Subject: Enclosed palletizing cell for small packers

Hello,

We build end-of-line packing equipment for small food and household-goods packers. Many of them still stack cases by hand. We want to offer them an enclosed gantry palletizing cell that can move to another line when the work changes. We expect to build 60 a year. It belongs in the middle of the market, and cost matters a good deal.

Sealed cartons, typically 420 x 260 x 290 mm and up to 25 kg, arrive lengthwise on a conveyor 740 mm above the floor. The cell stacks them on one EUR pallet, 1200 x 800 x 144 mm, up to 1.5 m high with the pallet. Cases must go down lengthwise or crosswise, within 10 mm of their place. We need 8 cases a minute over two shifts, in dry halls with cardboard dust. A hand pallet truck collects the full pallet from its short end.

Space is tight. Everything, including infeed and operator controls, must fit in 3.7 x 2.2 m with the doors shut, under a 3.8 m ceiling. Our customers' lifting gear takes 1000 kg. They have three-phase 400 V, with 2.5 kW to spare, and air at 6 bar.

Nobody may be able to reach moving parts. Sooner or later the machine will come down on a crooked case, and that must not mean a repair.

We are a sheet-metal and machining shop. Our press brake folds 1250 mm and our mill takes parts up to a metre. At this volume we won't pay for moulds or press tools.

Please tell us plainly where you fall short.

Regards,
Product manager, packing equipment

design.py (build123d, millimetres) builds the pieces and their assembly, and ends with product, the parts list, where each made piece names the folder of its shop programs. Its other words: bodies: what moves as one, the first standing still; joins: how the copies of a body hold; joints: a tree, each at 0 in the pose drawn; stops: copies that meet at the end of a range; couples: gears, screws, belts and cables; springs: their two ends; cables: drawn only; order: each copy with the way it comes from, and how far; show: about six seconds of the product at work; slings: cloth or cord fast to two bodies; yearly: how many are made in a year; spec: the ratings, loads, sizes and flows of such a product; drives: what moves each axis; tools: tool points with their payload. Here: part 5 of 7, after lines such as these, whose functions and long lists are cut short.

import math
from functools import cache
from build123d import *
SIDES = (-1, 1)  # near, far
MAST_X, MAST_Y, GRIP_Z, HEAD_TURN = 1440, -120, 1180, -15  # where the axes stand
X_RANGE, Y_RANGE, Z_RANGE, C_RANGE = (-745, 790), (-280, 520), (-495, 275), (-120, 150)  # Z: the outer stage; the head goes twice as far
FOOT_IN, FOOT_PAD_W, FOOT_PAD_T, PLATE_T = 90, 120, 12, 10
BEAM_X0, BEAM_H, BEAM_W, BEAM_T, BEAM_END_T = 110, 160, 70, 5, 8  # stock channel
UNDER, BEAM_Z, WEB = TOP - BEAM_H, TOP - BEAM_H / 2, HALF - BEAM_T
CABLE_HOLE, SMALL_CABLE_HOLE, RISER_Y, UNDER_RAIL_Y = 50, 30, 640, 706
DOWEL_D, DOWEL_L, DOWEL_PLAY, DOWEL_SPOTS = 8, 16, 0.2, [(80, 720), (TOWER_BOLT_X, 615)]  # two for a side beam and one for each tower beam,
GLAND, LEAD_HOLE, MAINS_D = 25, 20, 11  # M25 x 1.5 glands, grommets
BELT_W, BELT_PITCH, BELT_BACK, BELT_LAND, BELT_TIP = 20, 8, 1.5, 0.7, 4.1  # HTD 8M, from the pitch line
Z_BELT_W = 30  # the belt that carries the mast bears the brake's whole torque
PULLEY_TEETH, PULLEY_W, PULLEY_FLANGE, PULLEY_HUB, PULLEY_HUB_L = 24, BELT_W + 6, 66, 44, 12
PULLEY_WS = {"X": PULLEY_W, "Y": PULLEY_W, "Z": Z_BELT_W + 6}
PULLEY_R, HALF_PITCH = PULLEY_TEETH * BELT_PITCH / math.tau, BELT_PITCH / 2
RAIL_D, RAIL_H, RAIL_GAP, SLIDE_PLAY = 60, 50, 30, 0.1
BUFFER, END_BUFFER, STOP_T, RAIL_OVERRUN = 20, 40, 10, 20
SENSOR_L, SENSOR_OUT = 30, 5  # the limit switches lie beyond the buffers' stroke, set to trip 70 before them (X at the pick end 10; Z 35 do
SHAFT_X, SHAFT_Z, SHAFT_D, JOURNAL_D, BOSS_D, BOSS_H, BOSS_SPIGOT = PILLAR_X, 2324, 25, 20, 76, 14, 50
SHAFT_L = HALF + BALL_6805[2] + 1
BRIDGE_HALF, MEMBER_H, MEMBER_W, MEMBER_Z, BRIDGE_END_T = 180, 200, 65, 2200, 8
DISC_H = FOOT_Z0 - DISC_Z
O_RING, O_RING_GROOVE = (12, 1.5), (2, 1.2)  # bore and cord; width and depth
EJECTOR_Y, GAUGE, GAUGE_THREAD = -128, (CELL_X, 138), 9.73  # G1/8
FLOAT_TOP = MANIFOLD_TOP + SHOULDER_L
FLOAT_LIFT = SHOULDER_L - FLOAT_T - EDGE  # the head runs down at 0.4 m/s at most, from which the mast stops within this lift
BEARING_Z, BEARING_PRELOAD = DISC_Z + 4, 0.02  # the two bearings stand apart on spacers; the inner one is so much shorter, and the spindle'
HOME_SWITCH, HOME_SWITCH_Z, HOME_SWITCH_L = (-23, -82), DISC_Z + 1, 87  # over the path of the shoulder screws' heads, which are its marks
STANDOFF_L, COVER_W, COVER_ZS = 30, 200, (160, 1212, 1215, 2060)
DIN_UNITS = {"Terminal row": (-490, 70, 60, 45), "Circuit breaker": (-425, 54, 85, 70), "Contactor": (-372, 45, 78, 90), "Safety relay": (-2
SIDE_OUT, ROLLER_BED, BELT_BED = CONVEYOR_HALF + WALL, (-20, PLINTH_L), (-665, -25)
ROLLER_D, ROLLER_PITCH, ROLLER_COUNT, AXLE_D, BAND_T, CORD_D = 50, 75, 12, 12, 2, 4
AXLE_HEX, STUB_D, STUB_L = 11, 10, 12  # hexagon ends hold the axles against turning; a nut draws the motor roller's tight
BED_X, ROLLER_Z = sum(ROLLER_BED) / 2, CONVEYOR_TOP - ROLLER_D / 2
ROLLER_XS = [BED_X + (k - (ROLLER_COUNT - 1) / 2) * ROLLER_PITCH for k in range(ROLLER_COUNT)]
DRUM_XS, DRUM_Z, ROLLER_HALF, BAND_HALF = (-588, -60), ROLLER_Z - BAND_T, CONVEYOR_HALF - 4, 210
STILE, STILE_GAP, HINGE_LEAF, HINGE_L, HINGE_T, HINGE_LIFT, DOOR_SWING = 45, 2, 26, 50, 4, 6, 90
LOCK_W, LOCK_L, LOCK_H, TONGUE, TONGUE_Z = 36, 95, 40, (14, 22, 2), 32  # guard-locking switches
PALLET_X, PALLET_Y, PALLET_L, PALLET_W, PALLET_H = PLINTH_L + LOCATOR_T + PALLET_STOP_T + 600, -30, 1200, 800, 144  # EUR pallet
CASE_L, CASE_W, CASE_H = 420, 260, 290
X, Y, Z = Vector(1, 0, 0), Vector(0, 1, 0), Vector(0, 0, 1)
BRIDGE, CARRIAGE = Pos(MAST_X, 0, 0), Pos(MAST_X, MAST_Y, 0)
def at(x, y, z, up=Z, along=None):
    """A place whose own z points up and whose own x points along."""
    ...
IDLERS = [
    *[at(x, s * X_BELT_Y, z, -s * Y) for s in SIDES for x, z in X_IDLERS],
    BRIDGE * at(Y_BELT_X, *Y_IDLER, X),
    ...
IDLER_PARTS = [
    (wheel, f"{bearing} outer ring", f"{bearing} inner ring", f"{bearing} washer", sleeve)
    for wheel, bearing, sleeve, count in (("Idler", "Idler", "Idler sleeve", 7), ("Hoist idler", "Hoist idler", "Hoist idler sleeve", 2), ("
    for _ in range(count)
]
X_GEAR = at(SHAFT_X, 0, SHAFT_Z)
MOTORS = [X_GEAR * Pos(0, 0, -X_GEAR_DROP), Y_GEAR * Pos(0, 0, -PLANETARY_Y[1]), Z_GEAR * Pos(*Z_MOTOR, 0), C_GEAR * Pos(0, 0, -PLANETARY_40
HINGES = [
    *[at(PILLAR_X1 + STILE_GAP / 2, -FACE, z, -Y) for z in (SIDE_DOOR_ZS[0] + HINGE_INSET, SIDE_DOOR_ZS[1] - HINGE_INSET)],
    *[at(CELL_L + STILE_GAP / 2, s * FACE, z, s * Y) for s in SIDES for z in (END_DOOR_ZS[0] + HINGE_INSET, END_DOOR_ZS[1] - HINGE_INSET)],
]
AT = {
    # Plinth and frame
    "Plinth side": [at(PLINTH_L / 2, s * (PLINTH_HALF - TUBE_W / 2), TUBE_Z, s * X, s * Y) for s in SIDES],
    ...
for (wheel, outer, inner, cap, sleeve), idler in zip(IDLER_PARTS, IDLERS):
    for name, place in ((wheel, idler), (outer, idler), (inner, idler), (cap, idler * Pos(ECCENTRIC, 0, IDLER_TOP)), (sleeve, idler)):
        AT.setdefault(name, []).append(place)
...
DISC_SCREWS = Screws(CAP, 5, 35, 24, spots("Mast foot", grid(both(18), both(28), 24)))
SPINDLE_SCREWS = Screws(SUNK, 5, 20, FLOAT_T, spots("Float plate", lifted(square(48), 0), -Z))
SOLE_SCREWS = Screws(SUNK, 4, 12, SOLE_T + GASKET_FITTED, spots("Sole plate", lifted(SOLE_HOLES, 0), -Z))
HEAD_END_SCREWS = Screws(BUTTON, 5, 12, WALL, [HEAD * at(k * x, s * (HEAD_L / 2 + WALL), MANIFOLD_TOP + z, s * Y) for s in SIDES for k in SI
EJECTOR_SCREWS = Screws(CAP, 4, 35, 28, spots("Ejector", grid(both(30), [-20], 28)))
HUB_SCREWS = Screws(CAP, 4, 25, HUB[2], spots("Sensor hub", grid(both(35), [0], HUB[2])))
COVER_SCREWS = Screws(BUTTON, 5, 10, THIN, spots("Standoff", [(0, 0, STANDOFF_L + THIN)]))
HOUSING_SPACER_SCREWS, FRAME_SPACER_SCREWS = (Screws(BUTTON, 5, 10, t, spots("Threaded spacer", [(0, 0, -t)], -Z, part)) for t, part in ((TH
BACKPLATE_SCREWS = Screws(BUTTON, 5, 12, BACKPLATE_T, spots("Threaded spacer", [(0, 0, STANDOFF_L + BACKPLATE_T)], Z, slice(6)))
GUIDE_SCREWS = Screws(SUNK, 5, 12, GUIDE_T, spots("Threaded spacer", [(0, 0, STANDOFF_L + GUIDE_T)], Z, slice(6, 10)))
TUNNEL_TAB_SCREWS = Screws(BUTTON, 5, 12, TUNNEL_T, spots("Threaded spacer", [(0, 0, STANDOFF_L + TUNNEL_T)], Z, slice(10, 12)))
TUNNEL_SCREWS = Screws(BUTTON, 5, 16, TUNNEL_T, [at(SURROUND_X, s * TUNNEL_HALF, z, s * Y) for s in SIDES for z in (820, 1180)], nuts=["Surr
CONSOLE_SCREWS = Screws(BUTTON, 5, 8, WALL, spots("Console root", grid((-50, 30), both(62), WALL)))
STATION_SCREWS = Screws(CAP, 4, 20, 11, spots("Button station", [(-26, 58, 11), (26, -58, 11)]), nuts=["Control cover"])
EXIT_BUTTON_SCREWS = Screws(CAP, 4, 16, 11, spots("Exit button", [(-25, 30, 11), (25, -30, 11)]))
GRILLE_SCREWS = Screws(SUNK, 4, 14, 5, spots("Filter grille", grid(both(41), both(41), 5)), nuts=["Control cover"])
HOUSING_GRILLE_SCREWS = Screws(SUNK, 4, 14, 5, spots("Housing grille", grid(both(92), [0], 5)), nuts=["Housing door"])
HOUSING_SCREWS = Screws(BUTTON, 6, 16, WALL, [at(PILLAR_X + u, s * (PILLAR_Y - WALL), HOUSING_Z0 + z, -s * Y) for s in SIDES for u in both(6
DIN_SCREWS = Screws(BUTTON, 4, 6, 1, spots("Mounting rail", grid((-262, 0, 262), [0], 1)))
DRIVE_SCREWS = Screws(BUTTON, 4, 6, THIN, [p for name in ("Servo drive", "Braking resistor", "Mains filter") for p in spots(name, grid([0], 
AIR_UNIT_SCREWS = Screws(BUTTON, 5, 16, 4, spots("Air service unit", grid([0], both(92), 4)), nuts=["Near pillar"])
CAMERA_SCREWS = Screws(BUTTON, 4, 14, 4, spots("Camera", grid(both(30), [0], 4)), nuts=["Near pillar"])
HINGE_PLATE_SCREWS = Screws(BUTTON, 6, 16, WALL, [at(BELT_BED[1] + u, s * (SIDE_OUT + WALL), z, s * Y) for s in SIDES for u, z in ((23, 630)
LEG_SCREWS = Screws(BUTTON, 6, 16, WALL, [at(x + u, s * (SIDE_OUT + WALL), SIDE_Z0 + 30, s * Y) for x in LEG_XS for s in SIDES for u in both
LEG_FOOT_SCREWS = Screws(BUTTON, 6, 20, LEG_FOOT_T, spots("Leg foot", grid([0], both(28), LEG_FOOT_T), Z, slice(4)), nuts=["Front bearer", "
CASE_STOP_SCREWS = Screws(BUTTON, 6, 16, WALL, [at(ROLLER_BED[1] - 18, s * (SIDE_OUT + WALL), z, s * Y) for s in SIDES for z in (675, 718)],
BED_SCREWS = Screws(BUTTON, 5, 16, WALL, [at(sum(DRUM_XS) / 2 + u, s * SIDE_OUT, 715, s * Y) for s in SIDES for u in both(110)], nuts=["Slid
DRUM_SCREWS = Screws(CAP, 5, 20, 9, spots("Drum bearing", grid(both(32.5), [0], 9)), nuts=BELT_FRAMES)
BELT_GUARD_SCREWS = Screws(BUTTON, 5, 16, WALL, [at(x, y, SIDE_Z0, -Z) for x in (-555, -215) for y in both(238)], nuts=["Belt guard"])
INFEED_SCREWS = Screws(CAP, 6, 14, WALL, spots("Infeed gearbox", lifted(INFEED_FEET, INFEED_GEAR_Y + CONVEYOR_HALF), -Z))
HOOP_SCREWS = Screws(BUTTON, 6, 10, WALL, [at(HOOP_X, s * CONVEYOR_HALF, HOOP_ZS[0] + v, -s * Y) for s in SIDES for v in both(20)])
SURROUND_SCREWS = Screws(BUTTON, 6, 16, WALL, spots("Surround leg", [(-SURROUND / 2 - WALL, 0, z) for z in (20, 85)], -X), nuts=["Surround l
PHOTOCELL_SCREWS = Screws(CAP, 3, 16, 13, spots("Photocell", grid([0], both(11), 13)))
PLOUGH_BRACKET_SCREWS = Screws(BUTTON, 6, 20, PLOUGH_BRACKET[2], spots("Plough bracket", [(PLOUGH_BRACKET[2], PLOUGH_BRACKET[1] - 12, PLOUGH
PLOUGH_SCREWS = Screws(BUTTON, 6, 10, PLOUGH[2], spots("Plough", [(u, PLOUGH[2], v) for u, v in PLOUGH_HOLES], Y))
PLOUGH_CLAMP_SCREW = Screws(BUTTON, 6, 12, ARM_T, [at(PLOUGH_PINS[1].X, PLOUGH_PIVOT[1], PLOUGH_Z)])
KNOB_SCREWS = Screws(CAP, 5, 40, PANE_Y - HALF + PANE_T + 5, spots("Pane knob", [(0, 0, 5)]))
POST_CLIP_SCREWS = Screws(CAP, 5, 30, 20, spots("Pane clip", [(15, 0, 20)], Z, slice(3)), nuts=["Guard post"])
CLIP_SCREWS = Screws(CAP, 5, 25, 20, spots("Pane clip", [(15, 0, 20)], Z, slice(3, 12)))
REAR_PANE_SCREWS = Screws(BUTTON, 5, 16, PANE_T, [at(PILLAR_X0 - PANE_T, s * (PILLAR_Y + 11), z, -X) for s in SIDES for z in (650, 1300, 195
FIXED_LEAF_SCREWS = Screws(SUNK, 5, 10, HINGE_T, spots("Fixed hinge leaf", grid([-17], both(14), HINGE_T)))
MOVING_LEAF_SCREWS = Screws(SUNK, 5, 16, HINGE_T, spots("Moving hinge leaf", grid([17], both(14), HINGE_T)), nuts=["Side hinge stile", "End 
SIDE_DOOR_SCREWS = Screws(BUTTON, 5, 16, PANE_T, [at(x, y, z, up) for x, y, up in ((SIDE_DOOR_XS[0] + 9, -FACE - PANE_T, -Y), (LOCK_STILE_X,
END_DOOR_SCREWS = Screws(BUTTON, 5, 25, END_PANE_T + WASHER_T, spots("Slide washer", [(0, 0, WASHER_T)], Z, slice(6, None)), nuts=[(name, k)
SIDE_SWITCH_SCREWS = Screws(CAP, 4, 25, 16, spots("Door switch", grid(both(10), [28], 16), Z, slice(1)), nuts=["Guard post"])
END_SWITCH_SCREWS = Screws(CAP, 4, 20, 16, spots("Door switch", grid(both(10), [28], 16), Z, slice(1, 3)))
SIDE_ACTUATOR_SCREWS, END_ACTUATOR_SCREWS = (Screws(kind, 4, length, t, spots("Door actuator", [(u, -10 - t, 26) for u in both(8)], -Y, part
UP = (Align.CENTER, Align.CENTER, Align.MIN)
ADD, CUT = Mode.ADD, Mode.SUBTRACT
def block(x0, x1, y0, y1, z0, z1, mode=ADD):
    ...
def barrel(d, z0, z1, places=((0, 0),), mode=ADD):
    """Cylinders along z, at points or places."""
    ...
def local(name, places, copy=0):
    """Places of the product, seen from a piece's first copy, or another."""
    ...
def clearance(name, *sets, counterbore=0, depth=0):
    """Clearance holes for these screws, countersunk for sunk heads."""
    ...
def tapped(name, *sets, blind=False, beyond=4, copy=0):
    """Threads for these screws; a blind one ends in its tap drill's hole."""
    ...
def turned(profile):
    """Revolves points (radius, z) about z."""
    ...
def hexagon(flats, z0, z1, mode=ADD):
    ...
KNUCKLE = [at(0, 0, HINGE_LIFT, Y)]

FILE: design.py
def make_fixed_hinge_leaf():
    with BuildPart() as piece:
        block(-HINGE_LEAF, -HINGE_LIFT - 1, -HINGE_L / 2, HINGE_L / 2, 0, HINGE_T)
        for y0, y1 in ((-HINGE_L / 2, -9), (9, HINGE_L / 2)):  # the knuckles' lugs stop the door at a right angle
            block(-10, 0, y0, y1, 0, HINGE_LIFT)
            block(-10, HINGE_LIFT - HINGE_T, y0, y1, HINGE_LIFT, 18)
            barrel(11, y0, y1, KNUCKLE)
        barrel(5, -10, 10, KNUCKLE)
        clearance("Fixed hinge leaf", FIXED_LEAF_SCREWS)
    return piece.part


def make_moving_hinge_leaf():
    with BuildPart() as piece:
        block(HINGE_LIFT, HINGE_LEAF, -HINGE_L / 2, HINGE_L / 2, 0, HINGE_T)
        block(1, HINGE_LIFT, -8.9, 8.9, 0.5, HINGE_T)
        barrel(11, -8.9, 8.9, KNUCKLE)
        barrel(5.1, -10, 10, KNUCKLE, CUT)
        clearance("Moving hinge leaf", MOVING_LEAF_SCREWS)
    return piece.part


def make_door_switch():
    width, length, thickness = TONGUE
    with BuildPart() as piece:
        block(-LOCK_W / 2, LOCK_W / 2, 0, LOCK_L, 0, LOCK_H)
        block(-width / 2 - 3, width / 2 + 3, 0, length + 1, TONGUE_Z - 2, TONGUE_Z + thickness + 2, CUT)
        barrel(24, LOCK_H, LOCK_H + 10, [(0, LOCK_L - 20)])  # the escape release
        clearance("Door switch", SIDE_SWITCH_SCREWS, counterbore=8)
    return piece.part


def make_door_actuator():
    width, length, thickness = TONGUE
    with BuildPart() as piece:
        block(-15, 15, -10, 0, 12, LOCK_H)
        block(-width / 2, width / 2, 0, length, TONGUE_Z, TONGUE_Z + thickness)
        tapped("Door actuator", END_ACTUATOR_SCREWS, beyond=2, copy=1)
    return piece.part

def make_pallet():
    board, height = 22, 78
    xs, ys = (-PALLET_L / 2, -72.5, PALLET_L / 2 - 145), ((-PALLET_W / 2, 100), (-72.5, 145), (PALLET_W / 2 - 100, 100))
    with BuildPart() as piece:
        for y, width in ys:
            block(-PALLET_L / 2, PALLET_L / 2, y, y + width, 0, board)
            for x in xs:
                block(x, x + 145, y, y + width, board, board + height)
        for x in xs:
            block(x, x + 145, -PALLET_W / 2, PALLET_W / 2, board + height, PALLET_H - board)
        for y, width in ((-400, 145), (-214, 100), (-72.5, 145), (114, 100), (255, 145)):
            block(-PALLET_L / 2, PALLET_L / 2, y, y + width, PALLET_H - board, PALLET_H)
    return piece.part


def make_case():
    with BuildPart() as piece:
        Box(CASE_L, CASE_W, CASE_H, align=UP)
        fillet(piece.edges(), 3)
        block(-CASE_L / 2, CASE_L / 2, -1, 1, CASE_H - 2, CASE_H, CUT)  # where the flaps meet
    return piece.part


# ================================================================ standard screws and rivet nuts


@cache
def make_screw(kind, d, length):
    _, _, cap, button, cap_key, key = THREADS[d]
    shank = [(0, -length), (d / 2 - 0.5, -length), (d / 2, 0.5 - length)]
    with BuildPart() as piece:
        if kind == CAP:
            turned([*shank, (d / 2, 0), (cap / 2, 0), (cap / 2, 0.9 * d), (cap / 2 - 0.1 * d, d), (0, d)])
            hexagon(cap_key, 0.45 * d, d, CUT)
        elif kind == BUTTON:
            turned([*shank, (d / 2, 0), (button / 2, 0), (button / 2, 0.1 * d), (0.42 * button, 0.3 * d), (0.38 * d + 0.3, 0.55 * d), (0, 0.55 * d)])
            hexagon(key, 0.2 * d, d, CUT)
        elif kind == SUNK:
            turned([*shank, (d / 2, -0.62 * d), (1.12 * d, 0), (0, 0)])
            hexagon(key, -0.4 * d, 0, CUT)
        elif kind == HEX:
            turned([*shank, (d / 2, 0), (0, 0)])
            hexagon(cap, 0, 0.65 * d)
        else:
            turned([*shank, (d / 2, 0), (0, 0)])
            hexagon(d / 2, -0.4 * d, 0, CUT)
    return piece.part


def rivet_nut(d):
    hole, length, threaded = RIVET_NUTS[d]
    neck = 0.58 * d
    with BuildPart() as piece:
        turned([(neck, 0), (hole / 2 + RIVET_HEAD, 0), (hole / 2, -RIVET_HEAD), (hole / 2, -length), (d / 2, -length), (d / 2, threaded - length), (neck, threaded - length)])
    return piece.part


def make_rivet_nut_m4():
    return rivet_nut(4)


def make_rivet_nut_m5():
    return rivet_nut(5)


def make_rivet_nut_m6():
    return rivet_nut(6)


def make_rivet_nut_m8():
    return rivet_nut(8)


def placed(piece, name):
    return [place * piece for place in AT[name]]


def fitted(name):
    return [spot * make_screw(s.kind, s.d, s.length) for s in SCREWS[name] for spot in s.spots]


# ================================================================ materials and bought parts

STEEL, SHEET, GALVANISED, SHAFT, TURNING = "mild steel S235", "steel DC01", "galvanised steel DX51D", "steel C45", "free-cutting steel 11SMnPb30"
PLATE, PROFILE = "aluminium 6061-T6", "aluminium 6063-T6"
RED, BLACK, GREY, BRIGHT, PLATED = "#d8321e paint", "#1c1c1e paint", "#58585c paint", "aluminium", "zinc steel"


def made(material, finish, *names, **words):
    return {name: {"folder": name.lower().replace(" ", "_"), "material": material, "finish": finish, **words} for name in names}


def bought(title, material, finish, grams, **words):
    """grams: the mass of each piece of the unit, by name."""
    return {name: {"bought": title, "material": material, "finish": finish, "grams": g, **words} for name, g in grams.items()}


def thread(male, d, pitch, start, end, place=Pos()):
    return {"male": male, "d": d, "pitch": pitch, "from": point(place * Pos(0, 0, start)), "to": point(place * Pos(0, 0, end))}


def point(place):
    return [round(v, 3) + 0.0 for v in (place.position if isinstance(place, Location) else place)]


def threads_for(name, screws, only=slice(None)):
    pitch = THREADS[screws.d][0]
    return [thread(False, screws.d, pitch, -screws.grip, -screws.length - 1.5 * pitch, p) for p in local(name, screws.spots[only])]


PIECES = {
    **made(STEEL, BLACK, "Plinth side", "Plinth end", "Plinth front", "Plinth cross tube", "Front bearer", "Rear bearer", "Foot pad", "Pillar seat", "End beam", "Near post", "Far post", "Near post face", "Far post face", "Post head", "Post foot", "Guard post", "Guard post head", "Guard post foot", "Near low rail", "Far low rail", "Rail tab", "Pallet locator", "Pallet stop", "Door strip", "Rear member", "Front member", "Member end", "Y stop plate", "Near bridge end", "Far bridge end", "End deck", "Belt arm", "Y gear bracket", "Z stop", "Switch bracket", "Chain guide", "Pillar foot", "Gearbox seat", "Fixing bar", "Housing end", "Console root", "Console tip", "Console handle", "Hoop", "Hoop tab"),
    **made(STEEL, RED, "Near pillar", "Far pillar", "Near pillar face", "Far pillar face", "Pillar head", "Near beam", "Far beam", "Beam end", "Beam cap", "X stop plate", "Hood cap"),
    **made(STEEL, GREY, "Tower beam"),
    **made(STEEL, PLATED, "Box bracket", "Idler plate", "Drive plate", "Tension slide", "Roller frame", "Near belt frame", "Far belt frame", "Hinge plate", "Leg", "Long leg", "Leg foot", "Leg gusset", "Leg tie", "Case stop", "Case guide", "Plough", "Plough arm", "Plough bracket"),
    **made(STEEL, "#f2c400 paint", "Surround leg", "Surround top"),
    **made(SHEET, GREY, "Near hood half", "Far hood half", "Hood front"),
    **made(SHEET, BLACK, "Chain box", "Chain trough", "Control cover", "Console cover", "Top cover", "Lower far cover", "Upper far cover", "Console case", "Housing shell", "Housing door"),
    **made(GALVANISED, PLATED, "Backplate", "Slider bed", "Belt guard", "Shoe shim"),
    **made(SHAFT, "blackened steel", "Half shaft", "Spindle", "Bearing spacer", "Spindle spacer"),
    **made(TURNING, PLATED, "Idler sleeve", "Long idler sleeve", "Hoist idler sleeve", "Shoe sleeve", "Pad sleeve", "Drive drum"),
    **made(PROFILE, BRIGHT, "X rail", "Y rail"),
    **made(PROFILE, BRIGHT, "Outer stage", "Inner stage", "Edge bar"),
    **made(PROFILE, BLACK, "Chain tray", "Side hinge stile", "Side lock stile", "End hinge stile", "End lock stile"),
    **made(PLATE, BRIGHT, "Idler", "Back idler", "Hoist idler", "Drive foot", "Striker bar", "Idler bracket", "Clamp cover", "Chain bar", "Chain anchor", "Belt anchor", "Mast foot", "Manifold", "Sole plate"),
    **made(PLATE, BLACK, "Bearing boss", "Cheek", "Deck", "Shelf", "Guard ring", "Anchor cap", "Head end"),
    **made(PLATE, GREY, "Turn disc", "Float plate"),
    **made("PTFE", "white plastic", "Slide shoe", "Corner pad", "Mouth pad", "Top pad"),  # a filled, wear-resistant grade
    **made("acetal (POM)", "black plastic", "Pane spacer", "Pane knob"),
    **made("PC", "clear", "Side pane", "Rear pane", "Side door pane", "End door pane", "Tunnel"),
    **made("rubber NBR", "black rubber", "Gasket"),
    **made("foam", "#303030 plastic", "Grip foam"),
    **made("spring steel", "steel", "Overload spring"),
    **made("FR4", "green plastic", "Sensor board"),
    **{name: {"bought": f"{STANDARDS[s.kind]} M{s.d}x{s.length}", "finish": PLATED} for name, (s, *_) in SCREWS.items()},
    **{f"Rivet nut M{d}": {"bought": f"blind rivet nut M{d}, countersunk head", "material": "steel", "finish": PLATED, "grams": g} for d, g in zip(RIVET_NUTS, (1.3, 2, 3.6, 6))},
    **bought("large washer ISO 7093 8.4 x 24 x 2", "steel", PLATED, {"Idler washer": 6}),
    **bought("large washer ISO 7093 10.5 x 30 x 2.5", "steel", PLATED, {"Hoist idler washer": 12}),
    **bought("heavy washer DIN 7349 5.3 x 15 x 2", "steel", PLATED, {"Slide washer": 2.4}),
    **bought("earth weld stud M6 x 12, ISO 13918", "steel", "steel", {"Earth stud": 3}),
    **bought("crimp ring terminal M6, 2.5 mm2", "copper", "steel", {"Earth lug": 2}),
    "Earth nut": {"bought": "ISO7040 M6"},
    "Port seal": {"bought": "ORING {}x{}".format(*O_RING)},
    "Switch nut": {"bought": "ISO4035 M8x1"},
    "Foot nut": {"bought": "ISO4035 M12"},
    "Axle nut": {"bought": f"ISO4035 M{STUB_D}"},
    "Dowel": {"bought": f"ISO2338 {DOWEL_D}x{DOWEL_L}"},
    **bought("lock nut M18 x 1", "stainless steel", "steel", {"Home switch nut": 8}),
    **{f"{name} bearing {ring} ring": {"bought": f"BEARING {size}"} for name, size in (("Spindle", 6004), ("Shaft", 6805)) for ring in ("outer", "inner")},
    **bought("double row ball bearing 3201-2RS C3", "steel", "steel", {"Idler outer ring": 36, "Idler inner ring": 20}),
    **bought("double row ball bearing 3203-2RS C3", "steel", "steel", {"Hoist idler outer ring": 62, "Hoist idler inner ring": 34}),
    **bought("AC servomotor 400 V 750 W 2.4 Nm 3000 rpm with absolute encoder", "aluminium", BLACK, {"X motor": 2000, "X rotor": 700}),
    **bought("AC servomotor 400 V 400 W 1.27 Nm 3000 rpm with absolute encoder", "aluminium", BLACK, {"Y motor": 1000, "Y rotor": 350}),
    **bought("AC servomotor 400 V 750 W 2.4 Nm 3000 rpm with absolute encoder and 4 Nm spring brake", "aluminium", BLACK, {"Z motor": 2700, "Z rotor": 800}),
    **bought("AC servomotor 400 V 100 W 0.32 Nm 3000 rpm with absolute encoder, rear sockets", "aluminium", BLACK, {"C motor": 400, "C rotor": 100}),
    **bought("right-angle hollow-shaft gearbox 8:1", "aluminium", BRIGHT, {"X gearbox": 3000, "X gearbox input": 140, "X gearbox output": 1200}),
    **bought("planetary gearbox size 80, 10:1, with taper roller bearings for 3800 N of radial load", "steel", "steel", {"Y gearbox": 1700, "Y gearbox input": 120, "Y gearbox output": 290}),
    **bought("offset helical gearbox 20:1", "aluminium", BRIGHT, {"Z gearbox": 2600, "Z gearbox input": 150, "Z gearbox output": 750}),
    **bought("planetary gearbox size 40, 100:1", "steel", "steel", {"C gearbox": 420, "C gearbox input": 60, "C gearbox output": 70}),
    **bought("hollow-shaft gearbox motor 400 V 90 W 140 rpm", "aluminium", BLACK, {"Infeed gearbox": 1900, "Infeed output": 500, "Infeed motor": 3100}),
    **bought("timing pulley HTD 24-8M-20, bore 25 with keyway", "aluminium", BRIGHT, {"X pulley": 200}),
    **bought("timing pulley HTD 24-8M-20, bore 22 with keyway", "aluminium", BRIGHT, {"Y pulley": 210}),
    **bought("timing pulley HTD 24-8M-30, bore 20 with keyway", "aluminium", BRIGHT, {"Z pulley": 280}),
    **{name: {"bought": f"timing belt HTD 8M-{width}, steel cord, open length {length}", "material": "rubber", "finish": "black rubber", "grams": round(0.0065 * width * length), "flexible": True} for name, width, length in (("X belt", BELT_W, 5144), ("Y belt", BELT_W, 2640), ("Z belt", Z_BELT_W, 1728), ("Doubling belt", BELT_W, 2816))},
    **bought("belt clamp plate HTD 8M-20", "aluminium", BRIGHT, {"Belt clamp": 50}),
    **bought("belt clamp plate HTD 8M-30", "aluminium", BRIGHT, {"Wide belt clamp": 65}),
    **bought("long belt clamp plate HTD 8M-20", "aluminium", BRIGHT, {"Joining clamp": 75}),
    **bought("parallel key DIN 6885 A 8x7x32", "steel", "steel", {"Shaft key": 13}),
    **bought("parallel key DIN 6885 A 6x6x25", "steel", "steel", {"Drum key": 7}),
    **bought("energy chain 26 x 38, R85, 1110 long", "PA6", "black plastic", {"X chain": 520}, flexible=True),
    **bought("energy chain 26 x 38, R85, 810 long", "PA6", "black plastic", {"Y chain": 390}, flexible=True),
    **bought("energy chain 26 x 38, R70, 1140 long", "PA6", "black plastic", {"Z chain": 545}, flexible=True),
    **bought("energy chain 12.5 x 30, R24, 1140 long", "PA6", "black plastic", {"Mast chain": 190}, flexible=True),
    **bought("rubber buffer 20 x 20 with M6 stud", "rubber", "black rubber", {"Buffer": 12}),
    **bought("cellular polyurethane buffer 40 x 40 with M10 stud, 100 J", "rubber", "black rubber", {"End buffer": 45}),
    **bought("optical proximity switch M8, range settable to 150, 24 V PNP", "stainless steel", "steel", {"Limit switch": 15}),
    **bought("inductive proximity switch M8, range 6 on all metals, 24 V PNP", "stainless steel", "steel", {"Proximity switch": 15}),
    **bought("sensor splitter box, six M8 ports, 24 V", "PA6", "black plastic", {"Sensor hub": 60}),
    **bought("inductive proximity switch M18, range 20, 24 V PNP", "stainless steel", "steel", {"Home switch": 70}),
    **bought("diffuse photocell 24 V PNP", "ABS", "black plastic", {"Photocell": 20}),
    **bought("ball camera 24 V 3 W", "ABS", "black plastic", {"Camera": 90}),
    **bought("levelling foot M12 x 50", "steel", PLATED, {"Levelling foot": 170}),
    **bought("hexagon standoff M5 x 30, male and female", "steel", PLATED, {"Standoff": 12}),
    **bought("hexagon standoff M5 x 30, female at both ends", "steel", PLATED, {"Threaded spacer": 9}),
    **bought("shoulder screw ISO 7379 8 x 40, M6", "steel", "blackened steel", {"Shoulder screw": 23}),
    **bought("bearing lock nut KM4, M20 x 1, self-locking", "steel", "steel", {"Spindle nut": 19}),
    **bought("vacuum ejector 150 l/min with 24 V valve and vacuum switch", "aluminium", BLACK, {"Ejector": 320}),
    **bought("vacuum gauge 40, G1/8", "steel", "chrome", {"Vacuum gauge": 60}),
    **bought("air service unit G1/2 with lockable valve, filter and regulator", "aluminium", BRIGHT, {"Air service unit": 700}),
    **{name: {"bought": "signal tower 70, 24 V LED 6 W", "material": "PC", "finish": finish, "grams": g} for name, finish, g in (("Signal base", "black plastic", 220), ("Blue lamp", "#1432d2 plastic", 80), ("Green lamp", "#14a028 plastic", 80), ("Red lamp", "#e61e14 plastic", 80), ("Signal cap", "black plastic", 20))},
    **bought("lock nut M22 x 1.5", "PA6", "black plastic", {"Signal nut": 3}),
    **bought("cable gland M25 x 1.5 with strain relief, 9 to 16", "PA6", "black plastic", {"Mains gland": 18}),
    **bought("cable gland M25 x 1.5 with a four-hole insert", "PA6", "black plastic", {"Cable gland": 18}),
    **bought("lock nut M25 x 1.5", "PA6", "black plastic", {"Gland nut": 3}),
    **{name: {"bought": f"push-in grommet for a {hole} hole", "material": "rubber", "finish": "black rubber", "grams": g} for name, hole, g in (("Grommet", LEAD_HOLE, 3), ("Small cable bush", SMALL_CABLE_HOLE, 3), ("Cable bush", CABLE_HOLE, 5))},
    **bought("junction box 310 x 230 x 110, IP65, with glands", "ABS", "#c8c8c4 plastic", {"Junction box": 700, "Junction box lid": 280}),
    **bought("industrial panel PC with keypad, 24 V 40 W", "aluminium", "#d4dde6 paint", {"Panel PC": 2600}),
    **bought("industrial panel PC with keypad, 24 V 40 W", "glass", "#b4d2f0 plastic", {"Panel screen": 150}),
    **bought("push button station, three buttons, 24 V", "ABS", "#c8c8c4 plastic", {"Button station": 260}),
    **bought("push button station, one button, 24 V", "ABS", "#c8c8c4 plastic", {"Exit button": 140}),
    **bought("emergency stop button 22 mm", "PA6", "#e04810 plastic", {"Stop button": 45}),
    **bought("push button 22 mm", "PA6", "#d8d8d8 plastic", {"Push button": 20}),
    **bought("contact block with mounting ring, two contacts 24 V 4 A", "PA6", "black plastic", {"Contact block": 40}),
    **bought("main switch handle 22 mm, lockable", "PA6", "black plastic", {"Main switch": 50}),
    **bought("main switch 3-pole 400 V 16 A", "PA6", "black plastic", {"Main switch body": 130}),
    **bought("filter grille 96 x 96", "ABS", "#8c8c8c plastic", {"Filter grille": 45}),
    **bought("filter grille 200 x 56", "ABS", "#8c8c8c plastic", {"Housing grille": 55}),
    **bought("mounting rail EN 60715 35 x 7.5", "steel", PLATED, {"Mounting rail": 180}),
    **bought("terminal blocks 4 mm2 with earth terminals", "PA6", "#9c9c9c plastic", {"Terminal row": 130}),
    **bought("circuit breaker 3-pole 400 V C10", "PA6", "#e0e0e0 plastic", {"Circuit breaker": 360}),
    **bought("contactor 400 V 12 A, coil 24 V", "PA6", "#9c9c9c plastic", {"Contactor": 480}),
    **bought("motor starter 400 V 0.6 A with overload trip, control 24 V", "PA6", "#9c9c9c plastic", {"Motor starter": 220}),
    **bought("safety relay 24 V, two channels, with monitored reset, delayed contacts and standstill release", "PA6", "#f2c400 plastic", {"Safety relay": 200}),
    **bought("power supply 400 V to 24 V 10 A", "aluminium", BRIGHT, {"Power supply": 950}),
    **bought("electronic circuit breaker 24 V, four channels of 1 to 6 A", "PA6", "#9c9c9c plastic", {"Fuse module": 170}),
    **bought("motor roller drive 24 V 5 A", "PA6", "#9c9c9c plastic", {"Roller drive": 120}),
    **bought("CAN bus coupler 24 V with 24 inputs and 8 outputs", "PA6", "#e0e0e0 plastic", {"Bus coupler": 400}),
    **bought("servo drive 400 V 3 A, 9 A peak, CAN, with STO, quick stop and brake output", "aluminium", "#3c3c40 paint", {"Servo drive": 1500}),
    **bought("braking resistor 100 ohm 200 W", "aluminium", BRIGHT, {"Braking resistor": 650}),
    **bought("mains filter 3-phase 400 V 10 A", "steel", PLATED, {"Mains filter": 700}),
    **bought("conveyor roller 50 x 500, grooved, with ball bearings and spring axle of 11 hexagon", "steel", PLATED, {"Roller": 950, "Roller axle": 450}),
    **bought("motor roller 50 x 500, grooved, 24 V 40 W, axle of 11 hexagon with a threaded end", "steel", PLATED, {"Motor roller": 1200, "Motor roller axle": 1500}),
    **bought("round drive belt 4 x 265", "rubber", "#c8b478 plastic", {"Round belt": 4}, flexible=True),
    **bought("elastic conveyor belt 420 x 2 x 1190", "rubber", "#283228 plastic", {"Infeed belt": 1200}, flexible=True),
    **bought("two-bolt flanged plain bearing, bore 20", "acetal (POM)", "black plastic", {"Drum bearing": 25}),
    **bought("panel clip for 5 mm sheet", "PA6", "black plastic", {"Pane clip": 25}),
    **bought("joining clip for 5 mm sheet", "PA6", "black plastic", {"Pane joiner": 20}),
    **bought("door hinge 50 x 52 with stop", "zinc", BLACK, {"Fixed hinge leaf": 55, "Moving hinge leaf": 40}),
    **bought("guard-locking safety switch 24 V, locked by spring, with magnetic latch and escape release", "PA6", "black plastic", {"Door switch": 300}),
    **bought("coded tongue actuator with 50 N latching magnet", "PA6", "black plastic", {"Door actuator": 40}),
    **bought("EUR pallet 1200 x 800", "pine", "pine", {"Pallet": 22000}, prop=True),
    **bought("sealed carton 420 x 260 x 290", "card", "#c8a05a paint", {"Case": 10000}, prop=True),
}
for name, listed in {
    **{f"{axis} gearbox": threads_for(f"{axis} gearbox", feet) + threads_for(f"{axis} gearbox", motor) for axis, feet, motor in zip("XYZC", (X_GEAR_SCREWS, Y_GEAR_SCREWS, Z_GEAR_SCREWS, C_GEAR_SCREWS), MOTOR_SCREWS)},
    **{f"{axis} pulley": [thread(False, 6, 1, key_top(d), PULLEY_HUB / 2, at(0, 0, (PULLEY_WS[axis] + PULLEY_HUB_L) / 2, X))] for axis, d in PULLEY_BORES.items()},
    **{name: [thread(True, 22, 1.5, 0, -12)] for name in ("Signal base", "Stop button", "Push button", "Main switch")},
    **{name: [thread(False, 22, 1.5, 0, depth)] for name, depth in (("Signal nut", 5), ("Contact block", 12), ("Main switch body", 12))},
    "Infeed gearbox": threads_for("Infeed gearbox", INFEED_SCREWS),
    "Junction box": threads_for("Junction box", BOX_SCREWS) + threads_for("Junction box", BOARD_SCREWS),
    "Door actuator": threads_for("Door actuator", SIDE_ACTUATOR_SCREWS),
    **{name: [thread(True, GLAND, 1.5, 0, -10)] for name in ("Mains gland", "Cable gland")},
    "Gland nut": [thread(False, GLAND, 1.5, 0, 5)],
    "Buffer": [thread(True, 6, 1, 0, -PLATE_T)],
    "End buffer": [thread(True, 10, 1.5, 0, -STOP_T)],
    "Motor roller axle": [thread(True, STUB_D, 1.5, 0.5 - SIDE_OUT, -SIDE_OUT - STUB_L)],
    **{name: [thread(True, 8, 1, 0, -SENSOR_L)] for name in ("Limit switch", "Proximity switch")},
    **{f"Rivet nut M{d}": [thread(False, d, THREADS[d][0], threaded - length, -length)] for d, (_, length, threaded) in RIVET_NUTS.items()},
    "Earth stud": [thread(True, 6, 1, 0.8, 12)],
    "Threaded spacer": [thread(False, 5, 0.8, 0, 12), thread(False, 5, 0.8, STANDOFF_L, STANDOFF_L - 12)],
    "Home switch": [thread(True, 18, 1, 0, HOME_SWITCH_L - 12)],
    "Home switch nut": [thread(False, 18, 1, 0, 4)],
    "Levelling foot": [thread(True, 12, 1.75, 20, 60)],
    "Standoff": [thread(True, 5, 0.8, 0, -6), thread(False, 5, 0.8, STANDOFF_L, STANDOFF_L - 12)],
    "Shoulder screw": [thread(True, 6, 1, 0, -11)],
    "Spindle nut": [thread(False, JOURNAL_D, 1, 0, 6)],
    "Vacuum gauge": [thread(True, GAUGE_THREAD, 0.907, 0, -8)],
}.items():
    PIECES[name]["threads"] = listed


# ================================================================ bodies, joints and drives


def span(first, last):
    return range(first, last + 1)


def joined(kind, *pairs):
    """Joins each first copy to all that follow it."""
    return [[copies(first)[0], other, kind] for first, *others in pairs for other in copies(*others)]


def pane_washers(k):
    return "Slide washer", *span(8 * k - 1, 8 * k + 6)


def switches(*numbers):
    """Limit switches, or else the overload switches, with their nuts."""
    return (("Limit switch", *numbers), ("Switch nut", *numbers)) if numbers else ("Proximity switch", ("Switch nut", *span(7, 10)))


IDLER_COPIES = [[(name, sum(name in parts for parts in IDLER_PARTS[:k + 1])) for name in own] for k, own in enumerate(IDLER_PARTS)]


def idler_wheel(k):
    """What turns of an idler."""
    return IDLER_COPIES[k - 1][:2]


def idler_post(k):
    """What stands still of an idler."""
    ring, cap, (sleeve, number) = IDLER_COPIES[k - 1][2:]
    return [ring, cap, (sleeve, number), (IDLER_SCREWS[sleeve], number)]

ENDS = ((1, "Near", -Y), (2, "Far", Y))  # number, name and outward way of the two sides
ROLLER_COPIES = copies(("Roller", *span(1, ROLLER_COUNT - 1)), "Motor roller")
DOORS = {"side door": (1, -Z), "near end door": (2, -Z), "far end door": (3, Z)}
BODIES = {
    "frame": copies("Plinth side"),
    "bridge": copies(
        "Rear member", "Front member", "Member end", "Y stop plate", "Y rail", "Near bridge end", "Far bridge end", ("Slide shoe", *span(1, 4)), ("Shoe shim", *span(1, 4)), ("Shoe sleeve", *span(1, 8)), ("Belt arm", 1, 2), ("Joining clamp", 1, 2), "End deck", ("Small cable bush", *span(1, 4)), "Chain box", "Chain trough", "Y gear bracket", "Y gearbox", "Y motor", "Y belt", "Y chain", ("Tension slide", 3), ("Slide washer", 5, 6), *idler_post(7), ("End buffer", 5, 6), *switches(3, 4),
        Y_RAIL_SCREWS, BRIDGE_SCREWS, X_SHOE_SCREWS, X_ARM_SCREWS, (CLAMP_SCREWS, *span(1, 8)), END_DECK_SCREWS, CHAIN_BOX_SCREWS, TROUGH_SCREWS, Y_BRACKET_SCREWS, Y_GEAR_SCREWS, MOTOR_SCREWS[1], Y_SLIDE_SCREWS, (TENSION_SCREWS, 3), X_CHAIN_MOVING, Y_CHAIN_FIXED),
    "carriage": copies(
        "Cheek", "Striker bar", "Deck", "Shelf", "Guard ring", "Corner pad", "Pad sleeve", ("Grommet", 4), "Belt anchor", "Drive plate", "Drive foot", "Z gearbox", "Z motor", "Z stop", "Switch bracket", "Chain guide", "Box bracket", "Junction box", "Junction box lid", "Sensor board", "Z chain", "Z belt", ("Slide shoe", *span(5, 8)), ("Shoe shim", *span(5, 8)), ("Shoe sleeve", *span(9, 16)), ("Belt arm", 3), ("Joining clamp", 3, 4), *idler_post(8), *idler_post(9), "Buffer", *switches(5, 6),
        Y_SHOE_SCREWS, Y_ARM_SCREWS, (CLAMP_SCREWS, *span(9, 16)), DECK_SCREWS, RING_SCREWS, SHELF_SCREWS, PAD_SCREWS, ANCHOR_SCREWS, STRIKER_SCREWS, DRIVE_PLATE_SCREWS, DRIVE_FOOT_SCREWS, Z_GEAR_SCREWS, MOTOR_SCREWS[2], Z_STOP_SCREWS, SWITCH_BRACKET_SCREWS, GUIDE_FOOT_SCREWS, BRACKET_FOOT_SCREWS, BOX_SCREWS, BOARD_SCREWS, Y_CHAIN_MOVING, Z_CHAIN_FIXED),
    "outer stage": copies("Outer stage", "Mouth pad", "Idler bracket", "Clamp cover", "Chain bar", "Chain anchor", "Anchor cap", "Doubling belt", "Wide belt clamp", *idler_post(10), *idler_post(11), IDLER_BRACKET_SCREWS, CHAIN_BAR_SCREWS, ANCHOR_CAP_SCREWS, Z_CLAMP_SCREWS, Z_CHAIN_MOVING, MAST_CHAIN_MOVING),
    "inner stage": copies("Inner stage", "Top pad", "Belt clamp", "Mast chain", "Mast foot", "C gearbox", "C motor", "Turn disc", "Home switch", "Home switch nut", "Spindle bearing outer ring", "Bearing spacer", MAST_CHAIN_FIXED, INNER_CLAMP_SCREWS, FOOT_SCREWS, C_GEAR_SCREWS, MOTOR_SCREWS[3], DISC_SCREWS),
    "spindle": copies("Spindle", "Spindle nut", "Spindle spacer", "Float plate", "C gearbox output", "Spindle bearing inner ring", *switches(), SPINDLE_SCREWS),
    "head": copies("Manifold", "Gasket", "Sole plate", "Grip foam", "Edge bar", "Head end", "Ejector", "Port seal", "Sensor hub", "Vacuum gauge", "Shoulder screw", "Overload spring", ("Photocell", 3), SOLE_SCREWS, HEAD_END_SCREWS, EJECTOR_SCREWS, HUB_SCREWS, (PHOTOCELL_SCREWS, 5, 6)),
    "case": copies(("Case", 7)),
    "next case": copies(("Case", 6)),
    "cross shaft": copies("X gearbox output", "Half shaft", "Shaft key", "X pulley", "Shaft bearing inner ring", (PULLEY_SCREWS, 1, 2)),
    "y pulley": copies("Y gearbox output", "Y pulley", (PULLEY_SCREWS, 3)),
    "z pulley": copies("Z gearbox output", "Z pulley", (PULLEY_SCREWS, 4)),
    **{f"{axis.lower()} rotor": copies(f"{axis} rotor", f"{axis} gearbox input") for axis in "XYZC"},
    **{f"idler {k}": copies(*idler_wheel(k)) for k in span(1, len(IDLERS))},
    **{f"roller {k + 1}": [name] for k, name in enumerate(ROLLER_COPIES)},
    "drive drum": copies("Drive drum", "Drum key", "Infeed output"),
    "tail drum": copies(("Roller", ROLLER_COUNT)),
    "side door": copies("Side hinge stile", "Side lock stile", "Side door pane", ("Moving hinge leaf", 1, 2), ("Door actuator", 1), (MOVING_LEAF_SCREWS, *span(1, 4)), SIDE_DOOR_SCREWS, SIDE_ACTUATOR_SCREWS),
    **{f"{side.lower()} end door": copies(("End hinge stile", k), ("End lock stile", k), ("End door pane", k), ("Moving hinge leaf", 2 * k + 1, 2 * k + 2), ("Door actuator", k + 1), pane_washers(k), (MOVING_LEAF_SCREWS, *span(4 * k + 1, 4 * k + 4)), (END_DOOR_SCREWS, *span(8 * k - 7, 8 * k)), (END_ACTUATOR_SCREWS, 2 * k - 1, 2 * k)) for k, side, _ in ENDS},
}
for members in BODIES.values():
    members += [nut for host in members for nut in copies(*NUTS_IN.get(host, []))]
JOINS = [
    *[[host, nut, "crimp"] for host, nuts in NUTS_IN.items() for nut in copies(*nuts)],
    *joined("weld", ("Hoop", "Hoop tab"), *[(name, ("Earth stud", k + 1)) for k, name in enumerate(("Housing shell", "Housing door", "Near pillar face", "Control cover"))]),
    *joined("weld", ("Plinth cross tube", "Front bearer", "Rear bearer"), ("Plinth front", "Front bearer"), ("Plinth end", "Rear bearer"), ("Guard post", "Guard post head", "Guard post foot")),
    *joined("weld", ("Plinth end", ("Foot pad", 1, 3)), ("Plinth front", ("Foot pad", 2, 4))),
    *joined("weld", ("Rear member", ("Member end", 1, 2)), ("Front member", ("Member end", 3, 4), "Y stop plate"), ("Surround top", "Surround leg"), ("Housing shell", "Housing end")),
    *joined("weld", ("Console root", "Console case", ("Fixing bar", 9)), ("Console tip", "Console case", "Console handle", ("Fixing bar", 10))),
    *[join for k, side, _ in ENDS for join in joined(
        "weld",
        (("Plinth side", k), "Plinth end", "Plinth front", "Plinth cross tube", ("Foot pad", 2 * k - 1, 2 * k), ("Pillar seat", k)),
        (f"{side} pillar", f"{side} pillar face", ("Pillar foot", k), ("Pillar head", k)),
        (f"{side} beam", ("Beam end", k), ("Beam cap", k), ("X stop plate", 2 * k - 1, 2 * k)),
        (f"{side} post", f"{side} post face", ("Post head", k), ("Post foot", k)),
        (f"{side} low rail", ("Rail tab", 2 * k - 1, 2 * k)),
        (("Hood cap", k), ("Fixing bar", 2 * k - 1, 2 * k)),
        (("Housing end", k), ("Fixing bar", 2 * k + 3, 2 * k + 4)))],
    *[[leg, other, "weld"] for k, leg in enumerate(copies("Leg", "Long leg")) for other in copies(("Leg foot", k + 1), ("Leg gusset", k + 1), ("Leg tie", k // 2 * 2 + 1, k // 2 * 2 + 2))],
    *joined("press", *map(idler_wheel, span(1, len(IDLERS))), ("Turn disc", "Spindle bearing outer ring"), ("Outer stage", "Mouth pad"), ("Inner stage", "Top pad")),
    *joined("press", (("Pillar head", 1), ("Dowel", *span(1, 4))), (("Pillar head", 2), ("Dowel", *span(5, 8)))),
    *joined("press", *[pair for k in (1, 2) for pair in ((("Bearing boss", k), ("Shaft bearing outer ring", k)), (("Half shaft", k), ("Shaft bearing inner ring", k)))]),  # the h6 shaft is a push fit, with retaining compound
    *joined("press", ("Control cover", ("Grommet", 1)), ("Near post face", ("Grommet", 2)), ("Near pillar", ("Grommet", 3)), ("Deck", ("Grommet", 4)), ("Console root", ("Small cable bush", 5))),
    *joined("press", *[pair for k in (1, 2) for pair in ((("Housing end", k), ("Cable bush", k)), (("Pillar head", k), ("Cable bush", k + 2)), (("End deck", k), ("Small cable bush", 2 * k - 1, 2 * k)))]),
    *joined("snap", ("Mounting rail", *DIN_UNITS)),
    *joined("clamp", *[(("Side pane", k), "Pane joiner") for k in (2, 3)]),
    *joined("glue", ("Sole plate", "Grip foam"), ("Panel PC", "Panel screen")),  # the glass comes bonded in
    *joined("rests", ("Pallet", ("Case", *span(1, 5)))),
]


def slide(name, parent, moves, place, axis, limits, **words):
    return {"name": name, "type": "slide", "on": parent, "moves": moves, "at": point(place), "axis": point(axis), "range": list(limits), **words}


def hinge(name, parent, place, axis, **words):
    return {"name": name, "type": "hinge", "on": parent, "moves": name, "at": point(place), "axis": point(axis), **words}


def z_of(place):
    return Plane(place).z_dir


IDLER_ON = ["frame"] * 6 + ["bridge"] + ["carriage"] * 2 + ["outer stage"] * 2 + ["frame"] * 2
JOINTS = [
    slide("x", "frame", "bridge", BRIDGE * Pos(0, 0, BEAM_Z), X, X_RANGE),
    slide("y", "bridge", "carriage", CARRIAGE * Pos(0, 0, MEMBER_Z), Y, Y_RANGE),
    slide("z", "carriage", "outer stage", CARRIAGE * Pos(0, 0, MEMBER_Z), Z, Z_RANGE),
    slide("telescope", "outer stage", "inner stage", CARRIAGE * Pos(0, 0, MEMBER_Z), Z, Z_RANGE),
    {**hinge("c", "inner stage", CARRIAGE * Pos(0, 0, BEARING_Z), Z, range=list(C_RANGE)), "moves": "spindle"},
    slide("overload", "spindle", "head", CARRIAGE * Pos(0, 0, FLOAT_TOP), Z, (0, FLOAT_LIFT)),
    slide("release", "head", "case", CARRIAGE * Pos(0, 0, GRIP_Z), -Z, (0, 400), comes_out=True, holds_by=copies("Grip foam", ("Case", 7))),
    slide("feed", "frame", "next case", AT["Case"][5], X, (0, 395), loose=True),
    hinge("cross shaft", "frame", X_GEAR, Y),
    hinge("y pulley", "bridge", AT["Y pulley"][0], X),
    hinge("z pulley", "carriage", AT["Z pulley"][0], Y),
    *[hinge(f"{axis} rotor", parent, place, z_of(place)) for axis, parent, place in zip("xyzc", ("frame", "bridge", "carriage", "inner stage"), MOTORS)],
    *[hinge(f"idler {k + 1}", parent, place, Y if abs(z_of(place).Y) > 0.9 else X) for k, (parent, place) in enumerate(zip(IDLER_ON, IDLERS))],
    *[hinge(f"roller {k + 1}", "frame", Pos(x, 0, ROLLER_Z), Y) for k, x in enumerate(ROLLER_XS)],
    *[hinge(name, "frame", Pos(x, 0, DRUM_Z), Y) for name, x in zip(("drive drum", "tail drum"), DRUM_XS)],
    *[hinge(name, "frame", HINGES[2 * k - 1] * Pos(0, 0, HINGE_LIFT), way, range=[0, DOOR_SWING], holds_by=copies(("Door actuator", k), ("Door switch", k))) for name, (k, way) in DOORS.items()],
]
STOPS = [{"joint": joint, "at": value, "between": copies(*pair)} for joint, value, *pair in (
    ("x", X_RANGE[0], "Rear member", ("End buffer", 1)), ("x", X_RANGE[1], "Front member", ("End buffer", 2)),
    *[("y", end, "Striker bar", ("End buffer", k + 5)) for k, end in enumerate(Y_RANGE)],
    ("z", Z_RANGE[0], ("Idler bracket", 2), ("Buffer", 2)), ("z", Z_RANGE[1], ("Idler bracket", 1), ("Buffer", 1)),
    ("overload", 0, ("Shoulder screw", 1), "Float plate"), ("overload", FLOAT_LIFT, ("Edge bar", 1), "Float plate"),
    *[(name, DOOR_SWING, ("Moving hinge leaf", 2 * k), ("Fixed hinge leaf", 2 * k)) for name, (k, _) in DOORS.items()],
)]

GEARING, MOTOR_RPM, EFFICIENCY = {"x": 8, "y": 10, "z": 20, "c": 100}, 3000, 0.9
MOTOR_NM = {"x": 2.4, "y": 1.27, "z": 2.4, "c": 0.32}  # rated; the peak is three times that
BELT_N = {"x": 90 * BELT_W, "y": 90 * BELT_W, "z": 90 * Z_BELT_W}  # what the teeth in mesh bear; the drives' current is limited to it, and the Z brake gives 2620
TURN_PER_MM = math.degrees(1 / PULLEY_R)


def belted(follows, drive, pair, belt, **words):
    return {"follows": follows, "drive": drive, "between": copies(*pair), "belt": copies(belt)[0], **words}


COUPLES = [
    belted("cross shaft", "x", (("X pulley", 1), ("Joining clamp", 1)), ("X belt", 1), ratio=TURN_PER_MM),
    belted("y pulley", "y", ("Y pulley", ("Joining clamp", 3)), "Y belt", ratio=-TURN_PER_MM),
    belted("z pulley", "z", ("Z pulley", ("Wide belt clamp", 1)), "Z belt", ratio=-TURN_PER_MM),
    belted("telescope", "z", ("Belt clamp", ("Joining clamp", 4)), "Doubling belt", ratio=1),
    *[{"follows": f"{axis} rotor", "drive": drive, "ratio": GEARING[axis], "between": copies(f"{axis.upper()} gearbox input", f"{axis.upper()} gearbox output"), "unit": True} for axis, drive in zip("xyzc", ("cross shaft", "y pulley", "z pulley", "c"))],
    *[belted(f"idler {k}", "cross shaft", (("Idler", k), ("X pulley", (k + 2) // 3)), ("X belt", (k + 2) // 3)) for k in (1, 2, 3, 4, 6)],
    *[belted(f"idler {11 + k}", "cross shaft", (("Back idler", k), ("X pulley", k)), ("X belt", k), crossed=True) for k in (1, 2)],
    belted("idler 5", "x", (("Idler", 5), ("Joining clamp", 2)), ("X belt", 2)),
    belted("idler 7", "y pulley", (("Idler", 7), "Y pulley"), "Y belt"),
    belted("idler 10", "telescope", (idler_wheel(10)[0], "Belt clamp"), "Doubling belt"),
    belted("idler 11", "idler 10", (idler_wheel(11)[0], idler_wheel(10)[0]), "Doubling belt"),
    *[{"follows": f"roller {k}", "drive": f"roller {k + 1}", "between": ROLLER_COPIES[k - 1:k + 1], "belt": f"Round belt-{k}"} for k in range(ROLLER_COUNT - 1, 0, -1)],
    belted("tail drum", "drive drum", (("Roller", ROLLER_COUNT), "Drive drum"), "Infeed belt"),
]


def belt_drive(axis):
    force = round(MOTOR_NM[axis] * GEARING[axis] * EFFICIENCY / PULLEY_R * 1000)
    return {"joint": axis, "by": copies(f"{axis.upper()} motor", f"{axis.upper()} rotor"), "rated": force, "peak": min(3 * force, BELT_N[axis]), "speed": round(6 * MOTOR_RPM / GEARING[axis] / TURN_PER_MM), "brake": axis == "z"}


DRIVES = [
    *map(belt_drive, "xyz"),
    {"joint": "c", "by": copies("C motor", "C rotor"), "rated": 9, "peak": 20, "speed": 6 * MOTOR_RPM / GEARING["c"]},  # held to what the gearbox bears
    {"joint": f"roller {ROLLER_COUNT}", "by": copies("Motor roller axle", "Motor roller"), "rated": 1.8, "peak": 4.5, "speed": 840},
    {"joint": "drive drum", "by": copies("Infeed gearbox", "Infeed output"), "rated": 5, "peak": 10, "speed": 840},
]


# ================================================================ order of assembly


def put(way, travel, *items):
    """One step; an item that begins with @ is a group that was built aside."""
    names = [name for item in items for name in ([item] if isinstance(item, str) and item[0] == "@" else copies(item))]
    return [{"put": names, **({} if way is None else {"path": [point(v) for v in way]} if isinstance(way, list) else {"from": point(way), "travel": travel})}]


def first(*items):
    return put(None, 0, *items)


def along(moves, *items):
    return put(moves, 0, *items)


def threaded(*items):
    return [{"put": copies(*items), "in_place": "threaded"}]


def axial(travel, *items):
    """Screws, and pieces that come along their own z, a step for each way."""
    ways = {}
    for item in items:
        what, *numbers = item if isinstance(item, tuple) else (item,)
        places = what.spots if isinstance(what, Screws) else AT[what]
        for name, place in zip(copies(item), [places[k - 1] for k in numbers] or places):
            ways.setdefault((*point(z_of(place) * math.copysign(1, travel)), abs(travel) or what.length + 1), []).append(name)
    return [{"put": names, "from": list(way), "travel": far} for (*way, far), names in ways.items()]


def driven(*sets):
    return [step for screws in sets for step in axial(0, screws)]


def aside(name, *steps):
    return [{"group": name, "steps": sum(steps, [])}]


def nutted(*hosts):
    """Sets the rivet nuts of these pieces."""
    return [step for d, (_, length, _) in RIVET_NUTS.items() for step in axial(length + 1, *[nut for host in copies(*hosts) for nut in NUTS_IN.get(host, []) if nut[0] == f"Rivet nut M{d}"])]


def put_nutted(way, travel, *hosts):
    """Pieces whose rivet nuts are set aside, before they are put."""
    return [step for host in hosts for name in copies(host) for step in aside(f"{name} with nuts", first(host), nutted(host)) + put(way, travel, f"@{name} with nuts")]


def earth_steps(k):
    return axial(14, ("Earth lug", k)) + axial(14, ("Earth nut", k))


def idler_steps(k, travel=30):
    (wheel, outer), (ring, cap, sleeve, screw) = idler_wheel(k), idler_post(k)
    up = z_of(IDLERS[k - 1])
    return aside(f"idler {k}", first(wheel), put(up, 30, outer, ring), put(-up, 30, sleeve)) + put(up, travel, f"@idler {k}") + put(up, travel, cap) + driven(screw)


def switch_steps(*numbers):
    return [step for item in switches(*numbers) for step in axial(SENSOR_L, item)]


def motor_steps(axis, number):
    return put(-z_of(MOTORS[number]), 40, f"{axis} motor", f"{axis} rotor") + driven(MOTOR_SCREWS[number])


def gearbox(axis):
    return f"{axis} gearbox", f"{axis} gearbox input", f"{axis} gearbox output"


def tensioner(k, idler):
    return aside(f"tensioner {k}", first(("Tension slide", k)), idler_steps(idler)) + put(z_of(IDLERS[idler - 1]), 80, f"@tensioner {k}") + axial(70, ("Slide washer", *pair(k))) + driven((X_SLIDE_SCREWS, *pair(k)) if k < 3 else Y_SLIDE_SCREWS)


def pair(k):
    return 2 * k - 1, 2 * k


def run(k, count):
    """The numbers of the k-th run of so many."""
    return span(count * (k - 1) + 1, count * k)


def each_side(steps):
    return [step for end in ENDS for step in steps(*end)]


def pillar_steps(k, side, out):
    return aside(f"{side} pillar", first(f"{side} pillar"), put(out, 10, f"{side} pillar face"), axial(10, ("Earth stud", 3)) * (k == 1), put(-Z, 10, ("Pillar foot", k)), put(Z, 10, ("Pillar head", k)), put(Z, 12, ("Dowel", *run(k, 4))), nutted(f"{side} pillar"), put(Z, 12, ("Cable bush", k + 2))) + put(Z, 20, f"@{side} pillar")


def post_steps(k, side, out):
    post = aside(f"{side} post", first(f"{side} post"), put(Z, 10, ("Post head", k)), put(out, 10, f"{side} post face"), put(-Z, 10, ("Post foot", k)), nutted(f"{side} post"))
    return post + put(out, 80, f"@{side} post") + axial(BEAM_H + 15, (BEAM_BOLTS, 4 * k - 1, 4 * k)) + driven((GUSSET_SCREWS, *run(k, 5)))


def low_rail_steps(k, side, out):
    return aside(f"{side} low rail", first(f"{side} low rail"), axial(-10, ("Rail tab", *pair(k)))) + put(out, 50, f"@{side} low rail") + driven((TAB_SCREWS, *run(k, 4)))


def beam_steps(k, side, out):
    return aside(
        f"{side} beam", first(f"{side} beam"), put(X, 10, ("Beam end", k)), put(-out, 80, ("Beam cap", k), ("X stop plate", *pair(k))), nutted(f"{side} beam"), put(-out, 80, ("X rail", *pair(k))),
        axial(RAIL_D + 5, (X_RAIL_SCREWS, *run(k, 10))), axial(12, ("End buffer", *pair(k))), switch_steps(1, 2) * (k == 1), tensioner(k, 3 * k - 1),
        aside(f"{side} idler plate", first(("Idler plate", k)), idler_steps(3 * k - 2), idler_steps(3 * k)), put(-out, 80, f"@{side} idler plate"),
        aside(f"{side} cap", first(("Hood cap", k)), put(-out, 10, ("Fixing bar", *pair(k)))), put(out, 40, f"@{side} cap"), axial(BEAM_W + 10, (CAP_SCREWS, *run(k, 4))), idler_steps(11 + k, BEAM_W),
        put(Z, 10, ("Chain tray", k)), driven((TRAY_SCREWS, *run(k, 4))),
    ) + put(out, 80, f"@{side} beam")


def bridge_end_steps(k, side, out):
    plate = aside(f"{side} bridge end", first(f"{side} bridge end"), put(out, 10, ("Shoe shim", *pair(k))), put(out, 10, ("Slide shoe", *pair(k))), put(out, 30, ("Shoe sleeve", *run(k, 4))), driven((X_SHOE_SCREWS, *run(k, 4))))
    return plate + put(out, 20, f"@{side} bridge end") + driven((BRIDGE_SCREWS, *run(k, 4)[:2]))

def cross_shaft_steps(k, side, out):
    """The keyed shaft goes in through the cap and the pulley."""
    shaft = aside(f"{side} half shaft", first(("Half shaft", k)), put(Z, 10, ("Shaft key", *pair(k))))
    boss = aside(f"{side} boss", first(("Bearing boss", k)), put(-out, 15, ("Shaft bearing outer ring", k), ("Shaft bearing inner ring", k)))
    return put(-out, 100, ("X pulley", k)) + shaft + put(out, SHAFT_L + 10, f"@{side} half shaft") + axial(25, (PULLEY_SCREWS, k)) + boss + put(out, 20, f"@{side} boss") + driven((BOSS_SCREWS, *run(k, 4)))


def spindle_bearing(k):
    return put(Z, DISC_H, ("Spindle bearing outer ring", k), ("Spindle bearing inner ring", k))


def leg_steps(k):
    kind, numbers = ("Leg", pair(k)) if k < 3 else ("Long leg", (1, 2))
    return aside(f"legs {k}", first((kind, numbers[0])), put(Y, 10, ("Leg tie", *pair(k))), put(Y, 10, (kind, numbers[1])), put(-Z, 10, ("Leg foot", *pair(k))), put(Z, 90, ("Leg gusset", *pair(k))))


def door_steps(name, stiles, pane, screws, out, *washers):
    k = DOORS[name][0]
    leaves = put(z_of(HINGES[2 * k - 1]), 10, ("Fixed hinge leaf", *pair(k)), ("Moving hinge leaf", *pair(k)))
    door = aside(name, first(pane), put_nutted(-out, 10, stiles[0]), put_nutted(out, 10, stiles[1]), put(-out, 10, ("Door actuator", k)), axial(10, *washers), driven(screws), axial(STILE, SIDE_ACTUATOR_SCREWS) if k == 1 else driven((END_ACTUATOR_SCREWS, *pair(k - 1))))
    return door + put(out, 70, f"@{name}") + leaves + driven((MOVING_LEAF_SCREWS, *run(k, 4)), (FIXED_LEAF_SCREWS, *run(k, 4)))


PLINTH_STEPS = [
    first(("Plinth side", 1)), put(Y, 60, "Plinth cross tube"), put(Z, 110, "Front bearer", "Rear bearer"), put(-X, 60, "Plinth end"), put(X, 60, "Plinth front"), put(Y, 60, ("Plinth side", 2)),
    put(-Z, 10, "Foot pad"), put(Z, 10, "Pillar seat"), nutted("Plinth front", "Front bearer", "Rear bearer"), put(-Z, 40, "Levelling foot"),
    put(Z, 200, ("Foot nut", 2, 4)), *[along([Z * 35, Y * (-170 * s), Z * 200], ("Foot nut", k)) for k, s in zip((1, 3), SIDES)],
]
HOUSING_STEPS = [
    aside("housing", first("Housing shell"), put(-Y, 10, ("Housing end", 1)), put(Y, 10, ("Housing end", 2)), put(X, 30, ("Fixing bar", *span(5, 8))), axial(10, ("Earth stud", 1)), earth_steps(1)), put(X, 260, "@housing"), driven(HOUSING_SCREWS), axial(10, ("Threaded spacer", *span(1, 6))), driven(HOUSING_SPACER_SCREWS),
    axial(12, ("Cable bush", 1, 2)), earth_steps(3),
    axial(12, "Mains gland", "Cable gland", ("Grommet", 3)), along([X * 100, Z * 150, Y * -120], ("Gland nut", 1)), along([Z * -30, X * 120], ("Gland nut", 2)),
    aside("backplate", first("Backplate"), put(X, 10, "Mounting rail"), driven(DIN_SCREWS), put(X, 10, "Servo drive", "Braking resistor", "Mains filter"), driven(DRIVE_SCREWS), put(X, 10, *DIN_UNITS)),
    put(X, 230, "@backplate"), driven(BACKPLATE_SCREWS),
    aside("housing door", first("Housing door"), axial(10, ("Earth stud", 2)), nutted("Housing door"), earth_steps(2), put(X, 10, "Housing grille"), driven(HOUSING_GRILLE_SCREWS)), put(X, 20, "@housing door"), put(X, 10, "Door strip"), driven(HOUSING_DOOR_SCREWS),
]
